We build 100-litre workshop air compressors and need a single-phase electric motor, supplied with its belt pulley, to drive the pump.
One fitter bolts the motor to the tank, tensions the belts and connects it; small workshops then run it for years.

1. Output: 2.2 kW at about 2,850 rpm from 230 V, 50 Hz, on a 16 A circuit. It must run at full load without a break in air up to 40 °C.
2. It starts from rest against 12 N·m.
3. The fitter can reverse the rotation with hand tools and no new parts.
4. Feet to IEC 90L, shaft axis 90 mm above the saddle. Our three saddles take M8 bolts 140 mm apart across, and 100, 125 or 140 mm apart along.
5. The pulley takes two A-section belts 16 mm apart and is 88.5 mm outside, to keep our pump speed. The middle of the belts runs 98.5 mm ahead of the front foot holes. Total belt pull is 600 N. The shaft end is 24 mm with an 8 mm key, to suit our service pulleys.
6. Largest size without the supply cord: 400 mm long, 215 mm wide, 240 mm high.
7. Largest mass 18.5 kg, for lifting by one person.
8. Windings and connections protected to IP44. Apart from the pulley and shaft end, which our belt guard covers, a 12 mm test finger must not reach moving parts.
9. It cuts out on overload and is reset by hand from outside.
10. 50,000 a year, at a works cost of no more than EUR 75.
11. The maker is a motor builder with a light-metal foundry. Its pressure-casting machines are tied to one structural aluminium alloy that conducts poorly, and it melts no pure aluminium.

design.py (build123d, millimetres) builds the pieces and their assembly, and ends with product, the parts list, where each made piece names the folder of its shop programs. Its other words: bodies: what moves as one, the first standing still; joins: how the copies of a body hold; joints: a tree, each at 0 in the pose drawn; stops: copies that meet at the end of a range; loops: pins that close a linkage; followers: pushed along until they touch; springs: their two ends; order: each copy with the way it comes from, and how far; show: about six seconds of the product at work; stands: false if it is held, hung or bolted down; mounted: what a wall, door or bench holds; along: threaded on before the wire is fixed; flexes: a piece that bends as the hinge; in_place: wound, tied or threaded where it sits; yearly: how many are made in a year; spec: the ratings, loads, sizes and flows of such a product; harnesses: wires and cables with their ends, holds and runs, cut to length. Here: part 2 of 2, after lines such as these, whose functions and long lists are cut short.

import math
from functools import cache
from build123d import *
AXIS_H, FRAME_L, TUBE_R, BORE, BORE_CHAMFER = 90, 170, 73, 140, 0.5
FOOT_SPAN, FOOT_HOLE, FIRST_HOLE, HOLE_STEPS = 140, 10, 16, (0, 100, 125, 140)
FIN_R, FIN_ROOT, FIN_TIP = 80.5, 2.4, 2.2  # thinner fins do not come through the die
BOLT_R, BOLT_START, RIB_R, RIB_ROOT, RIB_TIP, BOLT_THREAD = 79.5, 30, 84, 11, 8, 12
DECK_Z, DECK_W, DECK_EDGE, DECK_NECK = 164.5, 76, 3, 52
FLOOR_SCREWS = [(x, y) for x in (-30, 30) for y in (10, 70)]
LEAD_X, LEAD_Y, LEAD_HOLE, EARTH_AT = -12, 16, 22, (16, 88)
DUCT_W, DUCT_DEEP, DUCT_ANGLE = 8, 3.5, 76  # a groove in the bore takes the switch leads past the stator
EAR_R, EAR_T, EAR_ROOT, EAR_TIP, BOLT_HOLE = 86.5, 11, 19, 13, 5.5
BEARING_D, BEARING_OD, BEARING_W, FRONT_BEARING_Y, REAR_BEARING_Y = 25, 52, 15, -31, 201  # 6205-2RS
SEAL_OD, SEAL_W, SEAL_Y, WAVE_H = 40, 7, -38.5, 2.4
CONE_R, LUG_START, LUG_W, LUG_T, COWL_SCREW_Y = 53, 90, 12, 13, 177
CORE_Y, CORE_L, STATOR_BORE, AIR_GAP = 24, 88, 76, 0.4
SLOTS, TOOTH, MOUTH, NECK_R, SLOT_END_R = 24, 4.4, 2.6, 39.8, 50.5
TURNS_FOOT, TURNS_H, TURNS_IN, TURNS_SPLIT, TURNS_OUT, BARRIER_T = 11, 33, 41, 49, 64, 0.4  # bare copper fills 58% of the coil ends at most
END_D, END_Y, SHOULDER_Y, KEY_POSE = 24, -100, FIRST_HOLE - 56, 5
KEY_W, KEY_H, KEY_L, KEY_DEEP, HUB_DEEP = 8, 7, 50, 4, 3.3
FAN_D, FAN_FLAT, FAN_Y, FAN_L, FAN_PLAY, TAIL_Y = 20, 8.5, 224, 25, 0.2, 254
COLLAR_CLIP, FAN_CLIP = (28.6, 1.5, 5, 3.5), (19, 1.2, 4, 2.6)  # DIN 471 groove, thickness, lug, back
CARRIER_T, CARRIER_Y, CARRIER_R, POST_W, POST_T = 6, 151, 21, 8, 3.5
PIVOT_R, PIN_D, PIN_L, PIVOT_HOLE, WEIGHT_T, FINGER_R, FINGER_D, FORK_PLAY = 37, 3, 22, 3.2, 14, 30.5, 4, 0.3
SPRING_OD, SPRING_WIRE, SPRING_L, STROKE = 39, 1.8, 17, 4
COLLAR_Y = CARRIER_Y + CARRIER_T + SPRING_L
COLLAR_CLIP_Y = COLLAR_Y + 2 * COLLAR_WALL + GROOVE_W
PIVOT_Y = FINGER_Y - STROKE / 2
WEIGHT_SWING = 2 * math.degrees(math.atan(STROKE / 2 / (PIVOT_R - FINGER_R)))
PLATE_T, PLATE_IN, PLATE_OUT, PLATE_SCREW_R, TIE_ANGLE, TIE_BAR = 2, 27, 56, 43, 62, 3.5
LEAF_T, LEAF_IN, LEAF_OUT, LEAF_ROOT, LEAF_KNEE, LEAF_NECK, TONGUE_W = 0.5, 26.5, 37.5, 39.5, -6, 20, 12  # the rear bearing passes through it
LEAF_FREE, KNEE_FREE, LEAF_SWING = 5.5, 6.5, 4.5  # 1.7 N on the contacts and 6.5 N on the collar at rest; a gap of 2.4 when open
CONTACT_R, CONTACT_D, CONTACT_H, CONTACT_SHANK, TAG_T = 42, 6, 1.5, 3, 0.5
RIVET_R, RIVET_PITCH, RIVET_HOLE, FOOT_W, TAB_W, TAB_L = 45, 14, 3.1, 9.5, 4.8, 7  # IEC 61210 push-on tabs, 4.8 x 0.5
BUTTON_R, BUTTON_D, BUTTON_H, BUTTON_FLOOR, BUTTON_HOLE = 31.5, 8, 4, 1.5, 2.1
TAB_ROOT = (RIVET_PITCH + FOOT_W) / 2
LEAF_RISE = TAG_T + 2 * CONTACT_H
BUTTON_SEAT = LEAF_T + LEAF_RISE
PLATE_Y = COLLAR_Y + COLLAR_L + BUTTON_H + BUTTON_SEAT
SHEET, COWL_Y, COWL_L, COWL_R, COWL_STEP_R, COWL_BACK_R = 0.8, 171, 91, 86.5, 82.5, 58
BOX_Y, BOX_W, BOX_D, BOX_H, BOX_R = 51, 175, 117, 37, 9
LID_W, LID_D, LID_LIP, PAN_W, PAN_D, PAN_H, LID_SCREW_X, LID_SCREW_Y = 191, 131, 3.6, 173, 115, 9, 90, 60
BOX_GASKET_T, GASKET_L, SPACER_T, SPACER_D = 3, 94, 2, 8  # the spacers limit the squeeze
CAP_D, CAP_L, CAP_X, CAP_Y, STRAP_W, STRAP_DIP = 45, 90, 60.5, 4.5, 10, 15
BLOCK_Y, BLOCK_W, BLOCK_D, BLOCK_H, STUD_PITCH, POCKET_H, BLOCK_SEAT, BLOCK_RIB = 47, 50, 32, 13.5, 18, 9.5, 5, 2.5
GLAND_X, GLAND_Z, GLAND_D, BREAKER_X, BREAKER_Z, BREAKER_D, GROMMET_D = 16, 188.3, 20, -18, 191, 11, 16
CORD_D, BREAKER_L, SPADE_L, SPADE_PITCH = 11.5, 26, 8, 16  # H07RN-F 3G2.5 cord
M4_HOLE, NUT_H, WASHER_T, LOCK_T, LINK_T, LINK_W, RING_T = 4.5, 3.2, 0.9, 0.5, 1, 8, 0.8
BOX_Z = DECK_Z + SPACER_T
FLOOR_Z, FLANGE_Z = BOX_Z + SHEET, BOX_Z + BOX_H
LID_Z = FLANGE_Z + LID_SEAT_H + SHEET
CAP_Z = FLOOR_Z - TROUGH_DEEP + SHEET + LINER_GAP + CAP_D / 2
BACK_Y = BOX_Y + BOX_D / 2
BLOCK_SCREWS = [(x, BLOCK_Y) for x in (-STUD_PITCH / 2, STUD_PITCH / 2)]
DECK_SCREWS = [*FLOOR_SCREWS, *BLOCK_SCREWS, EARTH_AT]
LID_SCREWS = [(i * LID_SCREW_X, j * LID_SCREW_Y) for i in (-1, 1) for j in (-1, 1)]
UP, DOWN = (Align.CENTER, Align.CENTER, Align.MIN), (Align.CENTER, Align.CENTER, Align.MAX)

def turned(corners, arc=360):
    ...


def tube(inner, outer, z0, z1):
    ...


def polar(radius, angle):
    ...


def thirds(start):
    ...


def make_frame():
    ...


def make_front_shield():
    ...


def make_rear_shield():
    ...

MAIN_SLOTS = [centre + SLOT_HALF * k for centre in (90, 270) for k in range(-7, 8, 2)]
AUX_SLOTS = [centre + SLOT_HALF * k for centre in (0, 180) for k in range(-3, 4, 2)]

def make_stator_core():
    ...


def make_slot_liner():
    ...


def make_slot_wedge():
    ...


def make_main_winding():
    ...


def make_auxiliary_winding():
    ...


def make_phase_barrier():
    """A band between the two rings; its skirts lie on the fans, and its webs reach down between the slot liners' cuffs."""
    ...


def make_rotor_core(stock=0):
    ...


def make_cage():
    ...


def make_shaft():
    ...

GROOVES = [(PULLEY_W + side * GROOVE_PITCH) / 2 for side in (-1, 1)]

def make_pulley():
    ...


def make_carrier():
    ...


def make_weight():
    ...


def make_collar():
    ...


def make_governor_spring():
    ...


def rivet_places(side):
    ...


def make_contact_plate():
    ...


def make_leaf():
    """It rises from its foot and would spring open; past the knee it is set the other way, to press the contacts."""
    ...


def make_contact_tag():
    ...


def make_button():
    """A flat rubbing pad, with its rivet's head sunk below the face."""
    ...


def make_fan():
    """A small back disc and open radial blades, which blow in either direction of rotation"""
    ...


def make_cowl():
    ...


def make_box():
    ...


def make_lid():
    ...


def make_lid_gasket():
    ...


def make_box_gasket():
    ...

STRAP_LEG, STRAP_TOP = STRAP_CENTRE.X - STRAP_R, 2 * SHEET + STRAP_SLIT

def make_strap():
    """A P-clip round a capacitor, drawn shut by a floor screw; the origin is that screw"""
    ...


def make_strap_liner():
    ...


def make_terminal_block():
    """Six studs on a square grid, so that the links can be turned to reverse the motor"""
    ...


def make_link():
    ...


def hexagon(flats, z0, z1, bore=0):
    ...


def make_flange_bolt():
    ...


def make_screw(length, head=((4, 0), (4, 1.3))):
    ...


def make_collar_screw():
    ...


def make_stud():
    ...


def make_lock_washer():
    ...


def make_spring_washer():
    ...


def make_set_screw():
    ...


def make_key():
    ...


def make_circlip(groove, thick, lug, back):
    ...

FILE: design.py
def make_bearing_ring(seat, seam, half):
    middle = BEARING_W / 2
    ridge = [(seam, middle - half), (seam + 1, middle - half), (seam + 1, middle + half), (seam, middle + half)]
    return turned([(seat, 0, 1), (seam, 0), *ridge, (seam, BEARING_W), (seat, BEARING_W, 1)])


def make_wave_washer():
    rise = (WAVE_H - 0.6) / 2
    rims = [Edge.make_spline([(*polar(r, a), rise + polar(rise, 3 * a)[0]) for a in range(0, 360, 10)], periodic=True) for r in (21.75, 25.8)]
    with BuildPart() as washer:
        extrude(Face.make_surface_from_curves(*rims), amount=0.6, dir=(0, 0, 1))
    return washer.part


def make_shaft_seal():
    lip, seat = BEARING_D / 2, SEAL_OD / 2
    return turned([(lip + 1.5, 0), (seat - 0.5, 0), (seat, 0.7), (seat, SEAL_W), (seat - 2, SEAL_W), (seat - 2, 2), (lip + 2.5, 2), (lip + 2.5, 6.5), (lip + 1.5, 6.5), (lip, 5)])


def make_rivet(d, grip):
    rim, high = 0.87 * d, 0.6 * d
    return turned([(0, high), (high, high, d / 2), (rim, 0), (d / 2, 0), (d / 2, -grip), (rim, -grip), (high, -grip - high, d / 2), (0, -grip - high)])


def make_tubular_rivet(d, grip):
    bore, rim = d / 2 - 0.3, 0.85 * d
    return turned([(bore, 0.3, 0.2), (rim, 0.3, 0.2), (rim, 0), (d / 2, 0), (d / 2, -grip), (rim, -grip), (rim, -grip - 0.3, 0.2), (bore, -grip - 0.3, 0.2)])


def make_contact(grip):
    stem, tail = CONTACT_SHANK / 2, 0.75 * CONTACT_SHANK
    return turned([(0, CONTACT_H), (1, CONTACT_H), (CONTACT_D / 2, CONTACT_H - 0.3), (CONTACT_D / 2, 0), (stem, 0), (stem, -grip), (tail, -grip), (tail, -grip - 1), (0, -grip - 1)])


def make_capacitor():
    return turned([(0, 2), (CAP_D / 2 - 2, 2), (CAP_D / 2 - 2, 0), (CAP_D / 2, 0, 0.5), (CAP_D / 2, CAP_L, 2), (0, CAP_L)])


def make_grommet():
    rim, hole = GROMMET_D / 2 + 2.5, GROMMET_D / 2
    return turned([(6, 2, 0.6), (rim, 2, 0.8), (rim, 0), (hole, 0), (hole, -SHEET), (rim, -SHEET), (rim, -SHEET - 2, 0.8), (6, -SHEET - 2, 0.6)])


def make_gland():
    """Body, sealing ring and dome nut, tightened on the cord."""
    with BuildPart() as gland:
        add([hexagon(24, 1, 6.5), hexagon(24, 7.5, 17),
             turned([(0, -7), (GLAND_D / 2, -7), (GLAND_D / 2, 0), (11.5, 0), (11.5, 27, 5), (0, 27)])])
        Hole(CORD_D / 2)
    return gland.part


def make_breaker():
    """Its neck and reset button stand out of the wall along z; two 6.3 mm tabs point inward."""
    with BuildPart() as breaker:
        with Locations((0, 0, -SHEET)):
            Box(29, 14, BREAKER_L, align=DOWN)
        with Locations((0, 0, -SHEET - BREAKER_L)), GridLocations(SPADE_PITCH, 0, 2, 1):
            Box(6.3, 0.8, SPADE_L, align=DOWN)
        add(turned([(0, -SHEET), (BREAKER_D / 2, -SHEET), (BREAKER_D / 2, 9), (3.2, 9), (3.2, 14, 1), (0, 14)]))
    return breaker.part


def make_boot():
    """The protector's nut, with a soft cap over the button."""
    with BuildPart() as boot:
        add([hexagon(14, 0, 3, BREAKER_D), turned([(5.6, 3), (6.6, 3), (6.6, 15.5, 3), (0, 15.5), (0, 14.5), (5.6, 14.5, 2)])])
    return boot.part


# ---- Places

def rearward(y, turn=0):
    """On the shaft's axis at y, with z toward the fan and x toward the key."""
    return Plane((0, y, AXIS_H), x_dir=(-1, 0, 0), z_dir=(0, 1, 0)).location * Rot(0, 0, turn)


def forward(y, turn=0):
    return Plane((0, y, AXIS_H), x_dir=(1, 0, 0), z_dir=(0, -1, 0)).location * Rot(0, 0, turn)


def on_shaft(y, turn=0):
    return rearward(y, KEY_POSE + turn)


def on_back_wall(x, z):
    return Pos(x, BACK_Y, z) * Rot(-90, 0, 0)


CORE_MIDDLE = CORE_Y + CORE_L / 2
ALL_SLOTS = MAIN_SLOTS + AUX_SLOTS
SWITCH = forward(PLATE_Y)
PIVOTS = [on_shaft(PIVOT_Y, turn) * Pos(PIVOT_R, 0) * Rot(90, 0, 0) for turn in (0, 180)]
COWL_SCREWS = [rearward(COWL_SCREW_Y, turn) * Pos(COWL_R, 0) * Rot(0, 90, 0) for turn in thirds(LUG_START)]
STUDS = {name: ((k % 3 - 1) * STUD_PITCH, BLOCK_Y + (k // 3 - 0.5) * STUD_PITCH) for k, name in enumerate(["U1", "V1", "Z1", "Z2", "U2", "V2"])}
LINK_Z = FLOOR_Z + BLOCK_H + NUT_H
RING_Z0 = {name: LINK_Z + LINK_T * (x <= 0) for name, (x, _) in STUDS.items()}
TOP_WASHER_Z = {name: z + RING_T * (1 if name == "Z2" else 2) for name, z in RING_Z0.items()}
KEY_TOP = END_D / 2 - KEY_DEEP + KEY_H

if __name__ == "__main__":
    liner, wedge, barrier = make_slot_liner(), make_slot_wedge(), make_phase_barrier()
    weight, strap, link, knob = make_weight(), make_strap(), make_link(), make_button()
    bolt, collar_screw, stud = make_flange_bolt(), make_collar_screw(), make_stud()
    m4x8, m4x10, m4x12 = make_screw(8), make_screw(10), make_screw(12)
    nut, washer, pin, spacer = hexagon(7, 0, NUT_H, 4), make_spring_washer(), tube(0, PIN_D / 2, 0, PIN_L), tube(2.15, SPACER_D / 2, 0, SPACER_T)
    inner_ring, outer_ring = make_bearing_ring(BEARING_D / 2, 16.8, 0.5), make_bearing_ring(BEARING_OD / 2, 17.1, 0.55)
    rivet, button_rivet, capacitor, sleeve = make_rivet(3, PLATE_T + LEAF_T), make_tubular_rivet(2, BUTTON_FLOOR + LEAF_T), make_capacitor(), make_strap_liner()
    assembly = Compound(children=[
        rearward(0) * make_frame(),  # Frame-1
        forward(0) * make_front_shield(),  # Front shield-1
        rearward(FRAME_L) * make_rear_shield(),  # Rear shield-1
        *[end * Pos(*polar(BOLT_R, turn), EAR_T) * bolt for end in (forward(0), rearward(FRAME_L)) for turn in thirds(BOLT_START)],  # Shield bolt
        rearward(CORE_Y) * make_stator_core(),  # Stator core-1
        *[rearward(CORE_MIDDLE, turn) * liner for turn in ALL_SLOTS],  # Slot liner
        *[rearward(CORE_MIDDLE, turn) * Pos(NECK_R, 0) * Plane.YZ.location * wedge for turn in ALL_SLOTS],  # Slot wedge
        rearward(CORE_MIDDLE) * make_main_winding(),  # Main winding-1
        rearward(CORE_MIDDLE) * make_auxiliary_winding(),  # Auxiliary winding-1
        *[end(CORE_MIDDLE) * barrier for end in (forward, rearward)],  # Phase barrier
        on_shaft(0) * make_shaft(),  # Shaft-1
        on_shaft(CORE_Y) * make_rotor_core(),  # Rotor core-1
        on_shaft(CORE_Y) * make_cage(),  # Cage-1
        *[rearward(y) * inner_ring for y in (FRONT_BEARING_Y, REAR_BEARING_Y)],  # Bearing inner ring
        *[rearward(y) * outer_ring for y in (FRONT_BEARING_Y, REAR_BEARING_Y)],  # Bearing outer ring
        rearward(REAR_BEARING_Y + BEARING_W) * make_wave_washer(),  # Wave washer-1
        rearward(SEAL_Y) * make_shaft_seal(),  # Shaft seal-1
        on_shaft(END_Y + KEY_L / 2) * Pos(KEY_TOP - KEY_H, 0) * Rot(0, 90, 0) * make_key(),  # Key-1
        on_shaft(END_Y) * make_pulley(),  # Pulley-1
        on_shaft(END_Y + GROOVES[1]) * Pos(KEY_TOP + 12, 0) * Rot(0, 90, 0) * make_set_screw(),  # Set screw-1
        on_shaft(CARRIER_Y) * make_carrier(),  # Carrier-1
        *[pivot * weight for pivot in PIVOTS],  # Weight
        *[pivot * Pos(0, 0, -PIN_L / 2) * pin for pivot in PIVOTS],  # Pivot pin
        on_shaft(COLLAR_Y - SPRING_L) * make_governor_spring(),  # Governor spring-1
        on_shaft(COLLAR_Y) * make_collar(),  # Collar-1
        on_shaft(COLLAR_CLIP_Y) * make_circlip(*COLLAR_CLIP),  # Collar circlip-1
        SWITCH * make_contact_plate(),  # Contact plate-1
        SWITCH * make_leaf(),  # Leaf-1
        SWITCH * make_contact_tag(),  # Contact tag-1
        *[SWITCH * Pos(0, side * BUTTON_R, BUTTON_SEAT) * knob for side in (-1, 1)],  # Button
        *[SWITCH * Pos(0, side * BUTTON_R, BUTTON_SEAT + BUTTON_FLOOR) * button_rivet for side in (-1, 1)],  # Button rivet
        SWITCH * Pos(CONTACT_R, 0, LEAF_RISE) * Rot(180, 0, 0) * make_contact(LEAF_T),  # Moving contact-1
        SWITCH * Pos(CONTACT_R, 0, TAG_T) * make_contact(TAG_T),  # Fixed contact-1
        *[SWITCH * Pos(*at, LEAF_T) * rivet for at in rivet_places(-1)],  # Leaf rivet
        *[SWITCH * Pos(*at, TAG_T) * rivet for at in rivet_places(1)],  # Tag rivet
        *[SWITCH * Pos(*polar(PLATE_SCREW_R, turn)) * m4x8 for turn in thirds(LUG_START)],  # Plate screw
        on_shaft(FAN_Y) * make_fan(),  # Fan-1
        on_shaft(FAN_Y + FAN_L + FAN_PLAY) * make_circlip(*FAN_CLIP),  # Fan circlip-1
        rearward(COWL_Y) * make_cowl(),  # Cowl-1
        *[place * collar_screw for place in COWL_SCREWS],  # Cowl screw
        Pos(0, 0, (DECK_Z + BOX_Z) / 2) * make_box_gasket(),  # Box gasket-1
        *[Pos(*at, DECK_Z) * spacer for at in DECK_SCREWS],  # Spacer
        Pos(0, BOX_Y, BOX_Z) * make_box(),  # Box-1
        Pos(LEAD_X, LEAD_Y, FLOOR_Z) * make_grommet(),  # Grommet-1
        Pos(CAP_X, CAP_Y, CAP_Z) * Rot(-90, 0, 0) * capacitor,  # Start capacitor-1
        Pos(-CAP_X, CAP_Y, CAP_Z) * Rot(-90, 0, 0) * capacitor,  # Run capacitor-1
        *[Pos(math.copysign(CAP_X, x), y, CAP_Z) * Rot(-90, 0, 0) * sleeve for x, y in FLOOR_SCREWS],  # Strap liner
        *[Pos(x, y, FLOOR_Z) * Rot(0, 0, 180 * (x < 0)) * strap for x, y in FLOOR_SCREWS],  # Strap
        *[Pos(*at, FLOOR_Z + STRAP_TOP) * m4x10 for at in FLOOR_SCREWS],  # Floor screw
        Pos(0, BLOCK_Y, FLOOR_Z) * make_terminal_block(),  # Terminal block-1
        *[Pos(*at, FLOOR_Z + BLOCK_SEAT) * m4x12 for at in BLOCK_SCREWS],  # Block screw
        *[Pos(*at, FLOOR_Z + POCKET_H) * Rot(180, 0, 0) * stud for at in STUDS.values()],  # Stud
        *[Pos(*at, FLOOR_Z + BLOCK_H) * nut for at in STUDS.values()],  # Stud nut
        *[Pos(-STUD_PITCH / 2, STUDS[name][1], LINK_Z) * link for name in ("U1", "Z2")],  # Link
        *[Pos(*at, TOP_WASHER_Z[name]) * washer for name, at in STUDS.items()],  # Terminal washer
        *[Pos(*at, TOP_WASHER_Z[name] + WASHER_T) * nut for name, at in STUDS.items()],  # Terminal nut
        Pos(*EARTH_AT, FLOOR_Z) * make_lock_washer(),  # Earth lock washer-1
        Pos(*EARTH_AT, FLOOR_Z + LOCK_T + RING_T) * washer,  # Earth spring washer-1
        Pos(*EARTH_AT, FLOOR_Z + LOCK_T + RING_T + WASHER_T) * m4x10,  # Earth screw-1
        on_back_wall(GLAND_X, GLAND_Z) * make_gland(),  # Cable gland-1
        on_back_wall(GLAND_X, GLAND_Z) * hexagon(24, -SHEET - 3, -SHEET, GLAND_D),  # Gland locknut-1
        on_back_wall(BREAKER_X, BREAKER_Z) * make_breaker(),  # Overload protector-1
        on_back_wall(BREAKER_X, BREAKER_Z) * make_boot(),  # Protector nut-1
        Pos(0, BOX_Y, (FLANGE_Z + LID_Z - SHEET) / 2) * make_lid_gasket(),  # Lid gasket-1
        Pos(0, BOX_Y, LID_Z) * make_lid(),  # Lid-1
        *[Pos(x, BOX_Y + y, LID_Z) * collar_screw for x, y in LID_SCREWS],  # Lid screw
    ])


def made(name, material, finish, **more):
    return {name: {"folder": name.lower().replace(" ", "_"), "material": material, "finish": finish, **more}}


def bought(name, what, finish, **more):
    return {name: {"bought": what, "finish": finish, **more}}


def thread(male, d, pitch, z0, z1):
    return [{"male": male, "d": d, "pitch": pitch, "from": [0, 0, z0], "to": [0, 0, z1]}]


def copies(name, count):
    return [f"{name}-{k + 1}" for k in range(count)]


def point(place):
    return list(place.position)


def way(place):
    return list(place.z_axis.direction)


FRONT, REAR, ABOVE, BELOW = [0, -1, 0], [0, 1, 0], [0, 0, 1], [0, 0, -1]
COLLAR_SCREW = dict(what="pan head screw with serrated collar DIN 967 M4 x 8, yellow zinc", finish="yellow zinc steel", material="steel", grams=1.8, threads=thread(True, 4, 0.7, 0, -8))
SPRING_WASHER = dict(what="spring lock washer M4, DIN 127 B, 4.1 x 7.6 x 0.9", finish="zinc steel", material="spring steel", grams=0.19)
GLAND = "nylon cord gland M20 x 1.5 for an 8 to 14 mm cord, 24 across flats"
BREAKER = "thermal overload protector 250 V 14 A, push to reset, M11 neck"
BEARING = dict(what="sealed deep groove ball bearing 6205-2RS, 25 x 52 x 15, greased for life", finish="steel", material="steel")
CONTACT = dict(what="silver contact rivet 6 x 1.5, shank 3 x 3, 25 A, tin-oxide face", finish="silver", material="copper", grams=0.55)


def locked_screw(length):
    return dict(what=f"pan head screw ISO 7045 M4 x {length} with locking patch", finish="yellow zinc steel", material="steel", grams=0.9 + 0.08 * length,
                threads=thread(True, 4, 0.7, 0, -length))


def put(names, side=ABOVE, travel=60):
    return {"put": [names] if isinstance(names, str) else names, "from": side, "travel": travel}


def group(name, *steps):
    return {"group": name, "steps": list(steps)}


# ---- Wiring
# Live: protector, U1. Neutral: U2. Links: U1-V1 and Z2-U2. Main winding: U1-U2. Auxiliary winding: Z1-Z2.
# Run capacitor: V1-Z1. Start switch: V1-V2. Start capacitor: V2-Z1.
# The currents are those of running: the start branch, given 0, carries 25 A for under a second

LINE_A, MAIN_A, AUX_A = 12, 9.5, 4.4
WIRED = "Earth lock washer-1"  # the step after which the box is wired


def ring(stud, layer, angle):
    """A ring terminal in the stack on a stud; its wire leaves at this angle from +x."""
    return {"on": f"Stud-{list(STUDS).index(stud) + 1}", "by": "ring M4", "at": [*STUDS[stud], RING_Z0[stud] + layer * RING_T],
            "out": [*polar(1, angle), 0], "row": ABOVE, "after": WIRED, "fitted_in_place": True}


def own_lead(unit, at, out):
    return {"on": unit, "by": "lead", "at": at, "out": out}


def spade(side):
    return {"on": "Overload protector-1", "by": "spade 6.3", "at": [BREAKER_X + side * SPADE_PITCH / 2, BACK_Y - SHEET - BREAKER_L - 1, BREAKER_Z], "out": FRONT}


def to_stud(name, stud, layer, angle, wire, amps, *leads, after="@stator"):
    """Wires that end in one ring terminal. A lead is its far end, then its cut lengths, holds and the points where the fitter leads it."""
    return {"name": f"{name} {stud}", "after": after,
            "ends": {"ring": ring(stud, layer, angle), **{f"lead{k}": end for k, (end, *_) in enumerate(leads)}},
            "runs": [[f"lead{k}", *route, "ring"] for k, (_, *route) in enumerate(leads)],
            "wires": [[stud, f"lead{k}.1", "ring.1", wire, amps] for k in range(len(leads))]}


def over_axis(x, y, radius):
    return [x, y, AXIS_H + math.sqrt(radius ** 2 - x ** 2)]


def main_lead(side, length, *points):
    x = LEAD_X + 2 + side * 1.7
    return own_lead("Main winding-1", over_axis(x, LEAD_Y - 0.5, 61), ABOVE), length, [x, LEAD_Y, FLOOR_Z + 3], *points


def aux_lead(side, length, *points):
    """It turns round the front of the main winding's coil ends."""
    x, front, gap = LEAD_X + side * 1.4, CORE_Y - TURNS_H, TURNS_OUT + 1.7
    return (own_lead("Auxiliary winding-1", over_axis(x, front, (TURNS_IN + TURNS_SPLIT) / 2), FRONT), length, over_axis(x, front - 9.5, gap - 10),
            over_axis(x, front, gap), over_axis(x, LEAD_Y - 10, gap + 0.8), [x, LEAD_Y - 3.7, FLOOR_Z], *points)


def switch_lead(stud, angle, side, length, *points):
    """From its tab and its tie on the plate it runs along the wall and slides in the frame's groove; its slack is drawn into the box."""
    duct, (tie_x, tie_z) = BORE / 2 + DUCT_DEEP / 2, polar(PLATE_OUT - TIE_BAR / 2, TIE_ANGLE)
    x = side * 1.7 - polar(duct, DUCT_ANGLE)[0]
    tab = {"on": "Leaf-1" if side < 0 else "Contact tag-1", "by": "spade 4.8", "at": [side * RIVET_R, PLATE_Y - TAG_T / 2, AXIS_H + TAB_ROOT + 0.5], "out": ABOVE, "after": "@switch"}
    tie = {"tie": "Contact plate-1", "at": [side * tie_x, PLATE_Y - 1.7, AXIS_H + tie_z], "along": [-side * tie_z, 0, tie_x], "after": "@switch"}
    groove = [over_axis(side * 12 - 5, PLATE_Y - 10, 59), over_axis(x, FRAME_L - 4, 64), *[over_axis(x, y, duct - 0.3) for y in (FRAME_L - 30, CORE_MIDDLE, LEAD_Y + 3)]]
    return {**to_stud("Switch", stud, 0, angle, YELLOW, 0, [tab], after="@rear end"), "holds": {"tie": tie},
            "runs": [["lead0", 36, "tie"], {"via": ["tie", length, *groove, *points, "ring"], "cover": "sleeve", "dressed": True}]}


def capacitor_lead(side, rise, length, *points):
    unit = "Run capacitor-1" if side < 0 else "Start capacitor-1"
    return own_lead(unit, [side * CAP_X, CAP_Y + 2, CAP_Z + rise], FRONT), length, [side * (CAP_X - 10), -1.5, CAP_Z + rise], *points


RED, BLUE, YELLOW, BLACK = "1.5 mm2 silicone red", *(f"0.75 mm2 silicone {colour}" for colour in ("blue", "yellow", "black"))
HARNESSES = [
    to_stud("Main winding", "U1", 0, -75, RED, MAIN_A, main_lead(-1, 45)),
    to_stud("Main winding", "U2", 0, 100, RED, MAIN_A, main_lead(1, 120, [-7, 22, 192], [-3, 45, 202], [-2, 68, 201], [-3, 75, 193])),
    to_stud("Auxiliary winding", "Z2", 0, 215, BLUE, AUX_A, aux_lead(-1, 125, [-20, 14, 178], [-31, 28, 177], [-33, 41, 182])),
    to_stud("Auxiliary winding", "Z1", 0, -115, BLUE, AUX_A, aux_lead(1, 105, [-5, 11, 177], [7, 16, 181])),
    switch_lead("V1", -60, -1, 283, [-15.5, 14, 165], [-17, 14, 182], [-17, 4, 201], [2, 4, 205], [11, 15, 193]),
    switch_lead("V2", -45, 1, 283, [-12, 18, 176], [8, 25, 174], [25, 25, 174], [31, 37, 180]),
    to_stud("Run capacitor", "V1", 1, -110, BLACK, AUX_A, capacitor_lead(-1, -4, 80, [-30, 0, 186], [-12, 10, 189]), after=WIRED),
    to_stud("Start capacitor", "V2", 1, -15, BLACK, 0, capacitor_lead(1, 6, 90, [35, 6, 196], [34, 36, 195]), after=WIRED),
    to_stud("Capacitors", "Z1", 1, -70, BLACK, AUX_A, capacitor_lead(-1, 6, 115, [-10, -2, 192], [18, 8, 189]), capacitor_lead(1, -4, 65, [30, 4, 184]), after=WIRED),
    to_stud("Protector", "U1", 1, 215, "1.5 mm2 silicone brown", LINE_A, (spade(-1), 70, [-22, 52, 199], [-24, 36, 202], [-33, 27, 194]), after=WIRED),
    {"name": "Supply cord", "after": WIRED,
     "ends": {"supply": {"by": "open", "at": [GLAND_X, BACK_Y + 55, GLAND_Z], "out": FRONT},
              "strip": {"by": "strip", "at": [GLAND_X, BACK_Y - 10, GLAND_Z], "along": FRONT},
              "live": spade(1), "neutral": ring("U2", 1, 55),
              "earth": {"on": "Earth screw-1", "by": "ring M4", "at": [*EARTH_AT, FLOOR_Z + LOCK_T], "out": [-1, 0, 0], "row": ABOVE}},
     "holds": {"gland": {"by": "Cable gland-1", "at": [GLAND_X, BACK_Y + 22, GLAND_Z], "along": FRONT}},
     "runs": [["supply", 33, "gland", 32, "strip"], {"via": ["strip", 85, [15, 76, 196], [6, 58, 205], [-8, 55, 200], "live"], "cover": "sleeve"}, ["strip", 38, "neutral"],
              ["strip", 105, [19, 82, 178], [8, 69, 173], [-10, 69, 171], [-17, 79, 170], [-8, 88, 169], "earth"]],
     "cables": [{"kind": "3x2.5 cable", "d": CORD_D, "from": "supply", "to": "strip",
                 "cores": [["L", "1", "1", "brown", LINE_A], ["U2", "2", "2", "blue", LINE_A], ["PE", "3", "3", "green-yellow", 0]]}],
     "wires": [["L", "strip.1", "live.1", "2.5 mm2 brown", LINE_A], ["U2", "strip.2", "neutral.1", "2.5 mm2 blue", LINE_A],
               ["PE", "strip.3", "earth.1", "2.5 mm2 green-yellow", 0]]},
]

product = {
    "name": "Single-phase compressor motor 90L, 2.2 kW, with pulley",
    "yearly": 50000,
    "pieces": {
        **made("Frame", "aluminium 6063-T6", "aluminium"),
        **made("Front shield", "aluminium A380", "gloss black paint"),
        **made("Rear shield", "aluminium A380", "aluminium"),
        **made("Stator core", "electrical steel M400-50A", "grey steel"),
        **made("Slot liner", "aramid paper", "white plastic"),
        **made("Slot wedge", "aramid paper", "#d8c9a0 plastic"),
        **made("Main winding", "copper winding", "copper"),
        **made("Auxiliary winding", "copper winding", "copper"),
        **made("Phase barrier", "insulation winding", "white plastic"),
        **made("Shaft", "steel C45", "bright steel"),
        **made("Rotor core", "electrical steel M400-50A", "grey steel"),
        **made("Cage", "aluminium A356", "aluminium"),
        **made("Pulley", "aluminium 6061-T6", "aluminium"),
        **made("Carrier", "sintered steel", "grey steel"),
        **made("Weight", "sintered steel", "grey steel"),
        **made("Governor spring", "spring steel", "steel"),
        **made("Collar", "PA6-GF30 V0", "black plastic"),
        **made("Contact plate", "PBT-GF30 V0", "black plastic"),
        **made("Leaf", "phosphor bronze", "bronze", flexible=True),
        **made("Contact tag", "brass C260", "brass"),
        **made("Button", "bakelite", "#6b3a1e plastic"),
        **made("Fan", "PP-GF30", "black plastic"),
        **made("Cowl", "steel DC01", "black paint"),
        **made("Box", "steel DC01", "black paint"),
        **made("Lid", "steel DC01", "black paint"),
        **made("Box gasket", "foam", "black rubber"),  # closed-cell EPDM
        **made("Lid gasket", "foam", "black rubber"),  # closed-cell EPDM
        **made("Strap", "stainless steel 304", "steel", flexible=True),
        **made("Strap liner", "foam", "black rubber"),  # closed-cell EPDM
        **made("Terminal block", "bakelite", "#c8501e plastic"),
        **made("Link", "brass C260", "brass"),
        **bought("Bearing inner ring", **BEARING, grams=45),
        **bought("Bearing outer ring", **BEARING, grams=85),
        **bought("Wave washer", "wave spring washer for bearing 6205, 51.6 x 43.5 x 0.6, 100 N", "bright steel", material="spring steel", grams=2.85, flexible=True),
        **bought("Shaft seal", "rotary shaft seal 25 x 40 x 7, type A, nbr", "black rubber", material="rubber", grams=11.8),
        **bought("Key", "parallel key DIN6885 A 8 x 7 x 50, steel C45", "bright steel", material="steel C45", grams=21.2),
        **bought("Set screw", "cup point set screw ISO 4029 M5 x 12 with locking patch", "blackened steel", material="steel", grams=1.2, threads=thread(True, 5, 0.8, 0, -10.8)),
        **bought("Pivot pin", "centre-grooved pin ISO 8742 3 x 22", "steel", material="steel", grams=1.2),
        **bought("Collar circlip", "shaft circlip DIN 471 30 x 1.5, groove 28.6 x 1.6", "blackened steel", material="spring steel", grams=3.3, flexible=True),
        **bought("Fan circlip", "shaft circlip DIN 471 20 x 1.2, groove 19 x 1.3", "blackened steel", material="spring steel", grams=1.3, flexible=True),
        **bought("Moving contact", **CONTACT, set=True),
        **bought("Fixed contact", **CONTACT, set=True),
        **bought("Leaf rivet", "RIVET 3x2.5", "brass"),
        **bought("Tag rivet", "RIVET 3x2.5", "brass"),
        **bought("Button rivet", "tubular rivet DIN 7340 A 2 x 0.3 x 3.5, rolled over on the leaf", "brass", material="brass", grams=0.06, set=True),
        **bought("Shield bolt", "serrated hex flange bolt M5 x 20, class 8.8, zinc plated, DIN 6921", "zinc steel", material="steel, class 8.8", grams=5.4, threads=thread(True, 5, 0.8, -1.6, -20)),
        **bought("Cowl screw", **COLLAR_SCREW),
        **bought("Lid screw", **COLLAR_SCREW),
        **bought("Earth screw", "ISO7045 M4x10", "yellow zinc steel"),
        **bought("Earth spring washer", **SPRING_WASHER),
        **bought("Earth lock washer", "serrated lock washer DIN 6798 A M4, 4.3 x 8 x 0.5", "zinc steel", material="spring steel", grams=0.12),
        **bought("Plate screw", **locked_screw(8)),
        **bought("Floor screw", **locked_screw(10)),
        **bought("Block screw", **locked_screw(12)),
        **bought("Spacer", "aluminium round spacer M4 x 2, plain, outside 8", "aluminium", material="aluminium", grams=0.2),
        **bought("Stud", "ISO4017 M4x16", "brass", material="brass"),
        **bought("Stud nut", "ISO4032 M4", "brass", material="brass"),
        **bought("Terminal nut", "ISO4032 M4", "brass", material="brass"),
        **bought("Terminal washer", **SPRING_WASHER),
        **bought("Start capacitor", "motor start capacitor 250 uF 300 V with bleed resistor, 45 x 90, leads", "black plastic", material="pp", grams=150),
        **bought("Run capacitor", "motor run capacitor 40 uF 450 V, 45 x 90, leads", "white plastic", material="pp filled with film and resin", grams=165),
        **bought("Grommet", "rubber grommet for a 16 mm hole, 16 x 12, 1 mm panel", "black rubber", material="rubber", grams=1.2),
        **bought("Cable gland", GLAND, "black plastic", material="pa6", grams=11, threads=thread(True, GLAND_D, 1.5, 0, -7)),
        **bought("Gland locknut", "locknut M20 x 1.5, 24 across flats, plated brass", "nickel", material="brass", grams=4.5, threads=thread(False, GLAND_D, 1.5, -SHEET, -SHEET - 3)),
        **bought("Overload protector", BREAKER, "black plastic", material="bakelite", grams=18, threads=thread(True, BREAKER_D, 1, -SHEET, 9)),
        **bought("Protector nut", "panel nut M11 x 1 with sealing boot", "black plastic", material="brass", grams=3, threads=thread(False, BREAKER_D, 1, 0, 3)),
    },
    "bodies": {
        "frame": ["Frame-1"],
        "rotor": ["Shaft-1", "Rotor core-1", "Cage-1", *copies("Bearing inner ring", 2), "Key-1", "Pulley-1", "Set screw-1", "Carrier-1",
                  "Governor spring-1", "Collar circlip-1", "Fan-1", "Fan circlip-1"],
        "collar": ["Collar-1"],
        "weight 1": ["Weight-1", "Pivot pin-1"],
        "weight 2": ["Weight-2", "Pivot pin-2"],
        "leaf": ["Leaf-1", "Moving contact-1", *copies("Button", 2), *copies("Button rivet", 2)],
    },
    "joins": [
        ["Stator core-1", "Frame-1", "press"],  # shrunk on, against the land in the bore
        *[[liner, "Stator core-1", "glue"] for liner in copies("Slot liner", SLOTS)],  # the varnish bonds the wound stator
        *[[f"Slot {part}-{k + 1}", "Main winding-1" if k < len(MAIN_SLOTS) else "Auxiliary winding-1", "glue"] for part in ("liner", "wedge") for k in range(SLOTS)],
        *[[barrier, "Main winding-1", "glue"] for barrier in copies("Phase barrier", 2)],
        ["Cage-1", "Rotor core-1", "overmould"],
        *[[part, "Shaft-1", "press"] for part in ["Rotor core-1", "Carrier-1", "Fan-1", *copies("Bearing inner ring", 2)]],
        ["Pulley-1", "Shaft-1", "press"],  # a light fit that goes on warm; key and set screw hold it
        *[[f"Pivot pin-{k}", f"Weight-{k}", "press"] for k in (1, 2)],
        ["Shaft seal-1", "Front shield-1", "press"],
        ["Moving contact-1", "Leaf-1", "stake"],
        ["Fixed contact-1", "Contact tag-1", "stake"],
        *[[f"Button rivet-{k}", "Leaf-1", "stake"] for k in (1, 2)],
        *[[f"Strap liner-{k + 1}", "Run capacitor-1" if x < 0 else "Start capacitor-1", "press"] for k, (x, _) in enumerate(FLOOR_SCREWS)],
        *[[f"Strap-{k}", f"Strap liner-{k}", "clamp"] for k in (1, 2, 3, 4)],
    ],
    "joints": [
        {"name": "shaft", "type": "hinge", "on": "frame", "moves": "rotor", "at": [0, 0, AXIS_H], "axis": REAR},
        {"name": "collar", "type": "slide", "on": "rotor", "moves": "collar", "at": [0, COLLAR_Y, AXIS_H], "axis": FRONT, "range": [0, STROKE]},
        *[{"name": f"weight {k + 1}", "type": "hinge", "on": "rotor", "moves": f"weight {k + 1}", "at": point(pivot), "axis": way(pivot), "range": [0, WEIGHT_SWING]}
          for k, pivot in enumerate(PIVOTS)],
        # the leaf bends along its length, and its riveted foot and tab stand still
        {"name": "leaf", "type": "hinge", "on": "frame", "moves": "leaf", "at": [-LEAF_ROOT, PLATE_Y, AXIS_H], "axis": BELOW, "range": [0, LEAF_SWING], "flexes": "Leaf-1"},
    ],
    "stops": [{"joint": "collar", "at": 0, "between": ["Collar-1", "Collar circlip-1"]}, {"joint": "collar", "at": STROKE, "between": ["Collar-1", "Carrier-1"]}],
    "loops": [{"type": "slot", "between": ["collar", f"weight {k + 1}"], "at": point(pivot * Pos(FINGER_R - PIVOT_R, STROKE / 2)), "axis": way(pivot),
               "along": list(pivot.x_axis.direction)} for k, pivot in enumerate(PIVOTS)],
    "followers": [{"joint": "leaf", "between": ["Button-1", "Collar-1"], "toward": 1}],
    "springs": [{"copy": "Governor spring-1", "from": ["rotor", [0, COLLAR_Y - SPRING_L, AXIS_H]], "to": ["collar", [0, COLLAR_Y, AXIS_H]]}],
    "harnesses": HARNESSES,
    "order": [
        # the coils are wound on formers and drawn into the slots
        group("stator", put("Stator core-1"), put(copies("Slot liner", SLOTS), REAR, 110), {"put": ["Main winding-1"], "in_place": "wound"},
              put(copies("Slot wedge", len(MAIN_SLOTS)), REAR, 145), {"put": copies("Phase barrier", 2), "in_place": "wound"},
              {"put": ["Auxiliary winding-1"], "in_place": "wound"}, put(copies("Slot wedge", SLOTS)[len(MAIN_SLOTS):], REAR, 145)),
        group("rotor", put("Rotor core-1"), put("Cage-1"), put("Shaft-1", FRONT, 270),
              put("Carrier-1", REAR, 105), put("Governor spring-1", REAR, 100), put("Collar-1", REAR, 95), put("Collar circlip-1", REAR, 75),
              *[step for k, pivot in enumerate(PIVOTS) for step in (put(f"Weight-{k + 1}", list(pivot.x_axis.direction), 30), put(f"Pivot pin-{k + 1}", way(pivot), 45))],
              put(["Bearing inner ring-1", "Bearing outer ring-1"], FRONT, 90), put(["Bearing inner ring-2", "Bearing outer ring-2"], REAR)),
        group("leaf", put("Leaf-1"), put("Moving contact-1", REAR, 10), put(copies("Button", 2), FRONT, 10), put(copies("Button rivet", 2), FRONT, 10)),
        group("tag", put("Contact tag-1"), put("Fixed contact-1", FRONT, 10)),
        group("switch", put("Contact plate-1"), put("@tag", FRONT, 10), put(copies("Tag rivet", 2), FRONT, 10), put("@leaf", FRONT, 10), put(copies("Leaf rivet", 2), FRONT, 10)),
        group("rear end", put("Rear shield-1"), put("Wave washer-1", FRONT), put("@switch", FRONT), put(copies("Plate screw", 3), FRONT)),
        group("front end", put("Front shield-1"), put("Shaft seal-1", REAR)),
        group("block", put("Terminal block-1"), put(copies("Stud", 6), BELOW, 30), put(copies("Stud nut", 6), ABOVE, 20), put(copies("Link", 2), ABOVE, 20)),
        group("box", put("Box-1"), put("Grommet-1"), put("Cable gland-1", REAR, 20), put("Gland locknut-1", FRONT, 10),
              put("Overload protector-1", FRONT, 20), put("Protector nut-1", REAR, 20)),
        group("run capacitor", put("Run capacitor-1"), put("Strap liner-2", REAR, 35), put("Strap liner-1", FRONT, 15), put("Strap-2", REAR, 35), put("Strap-1", FRONT, 15)),
        group("start capacitor", put("Start capacitor-1"), put("Strap liner-4", REAR, 35), put("Strap liner-3", FRONT, 15), put("Strap-4", REAR, 35), put("Strap-3", FRONT, 15)),
        put("Frame-1"), put("@stator", REAR, 180),
        put("@rotor", REAR, 280), put("@front end", FRONT, 110), put(copies("Shield bolt", 3), FRONT, 30),
        put("@rear end", REAR, 95), put(copies("Shield bolt", 6)[3:], REAR, 30),
        # the pulley goes on flush with the shaft's end, while the bare tail can be backed to spare the bearings
        put("Key-1", list(on_shaft(0).x_axis.direction), 10), put("Pulley-1", FRONT, 40), put("Set screw-1", list(on_shaft(0).x_axis.direction), 35),
        put("Fan-1", REAR, 35), put("Fan circlip-1", REAR, 10), put("Cowl-1", REAR, 95),
        *[put(f"Cowl screw-{k + 1}", way(place), 15) for k, place in enumerate(COWL_SCREWS)],
        put("Box gasket-1"), put(copies("Spacer", len(DECK_SCREWS))), put("@box"), put("@block"), put(copies("Block screw", 2)),
        put("@run capacitor"), put("@start capacitor"), put(copies("Floor screw", 4)), put("Earth lock washer-1"), put("Earth spring washer-1"), put("Earth screw-1"),
        put(copies("Terminal washer", 6)), put(copies("Terminal nut", 6)), put("Lid gasket-1"), put("Lid-1"), put(copies("Lid screw", 4)),
    ],
    "show": [{"move": {"shaft": 360}, "seconds": 1.5}, {"move": {"shaft": 1080, "collar": STROKE}, "seconds": 1, "steady": True},
             {"move": {"shaft": 2880}, "seconds": 2, "steady": True}, {"move": {"shaft": 3240, "collar": 0}, "seconds": 1.5}],
    "stands": False, "mounted": ["Frame-1"],
    "spec": {
        # the watts are those at the shaft; it draws about 2,700
        "volts": 230, "watts": 2200, "ip": 44, "grams": 16800, "size": [LID_W, COWL_Y + COWL_L - END_Y, round(LID_Z + PAN_H)],
        "mates": [["Frame-1", "IEC 90L feet", [0, FIRST_HOLE + HOLE_STEPS[2] / 2, 0], ABOVE], ["Shaft-1", "keyed shaft 24"], ["Pulley-1", "keyed hub 24"], ["Shaft-1", "shaft seat 6205"],
                  ["Front shield-1", "housing seat 6205"], ["Rear shield-1", "housing seat 6205"]],
        "loads": [{"joint": "shaft", "newton_metres": 18}, {"on": "Pulley-1", "newtons": 600, "way": [1, 0, 0]}, {"in": "Box-1", "bar": 0}],
        "flows": [{"of": "air", "bar": 0, "in": [0, COWL_Y + COWL_L - 3, AXIS_H + 20], "out": [FIN_R, COWL_Y + 2, AXIS_H], "bore": 6}],
    },
}
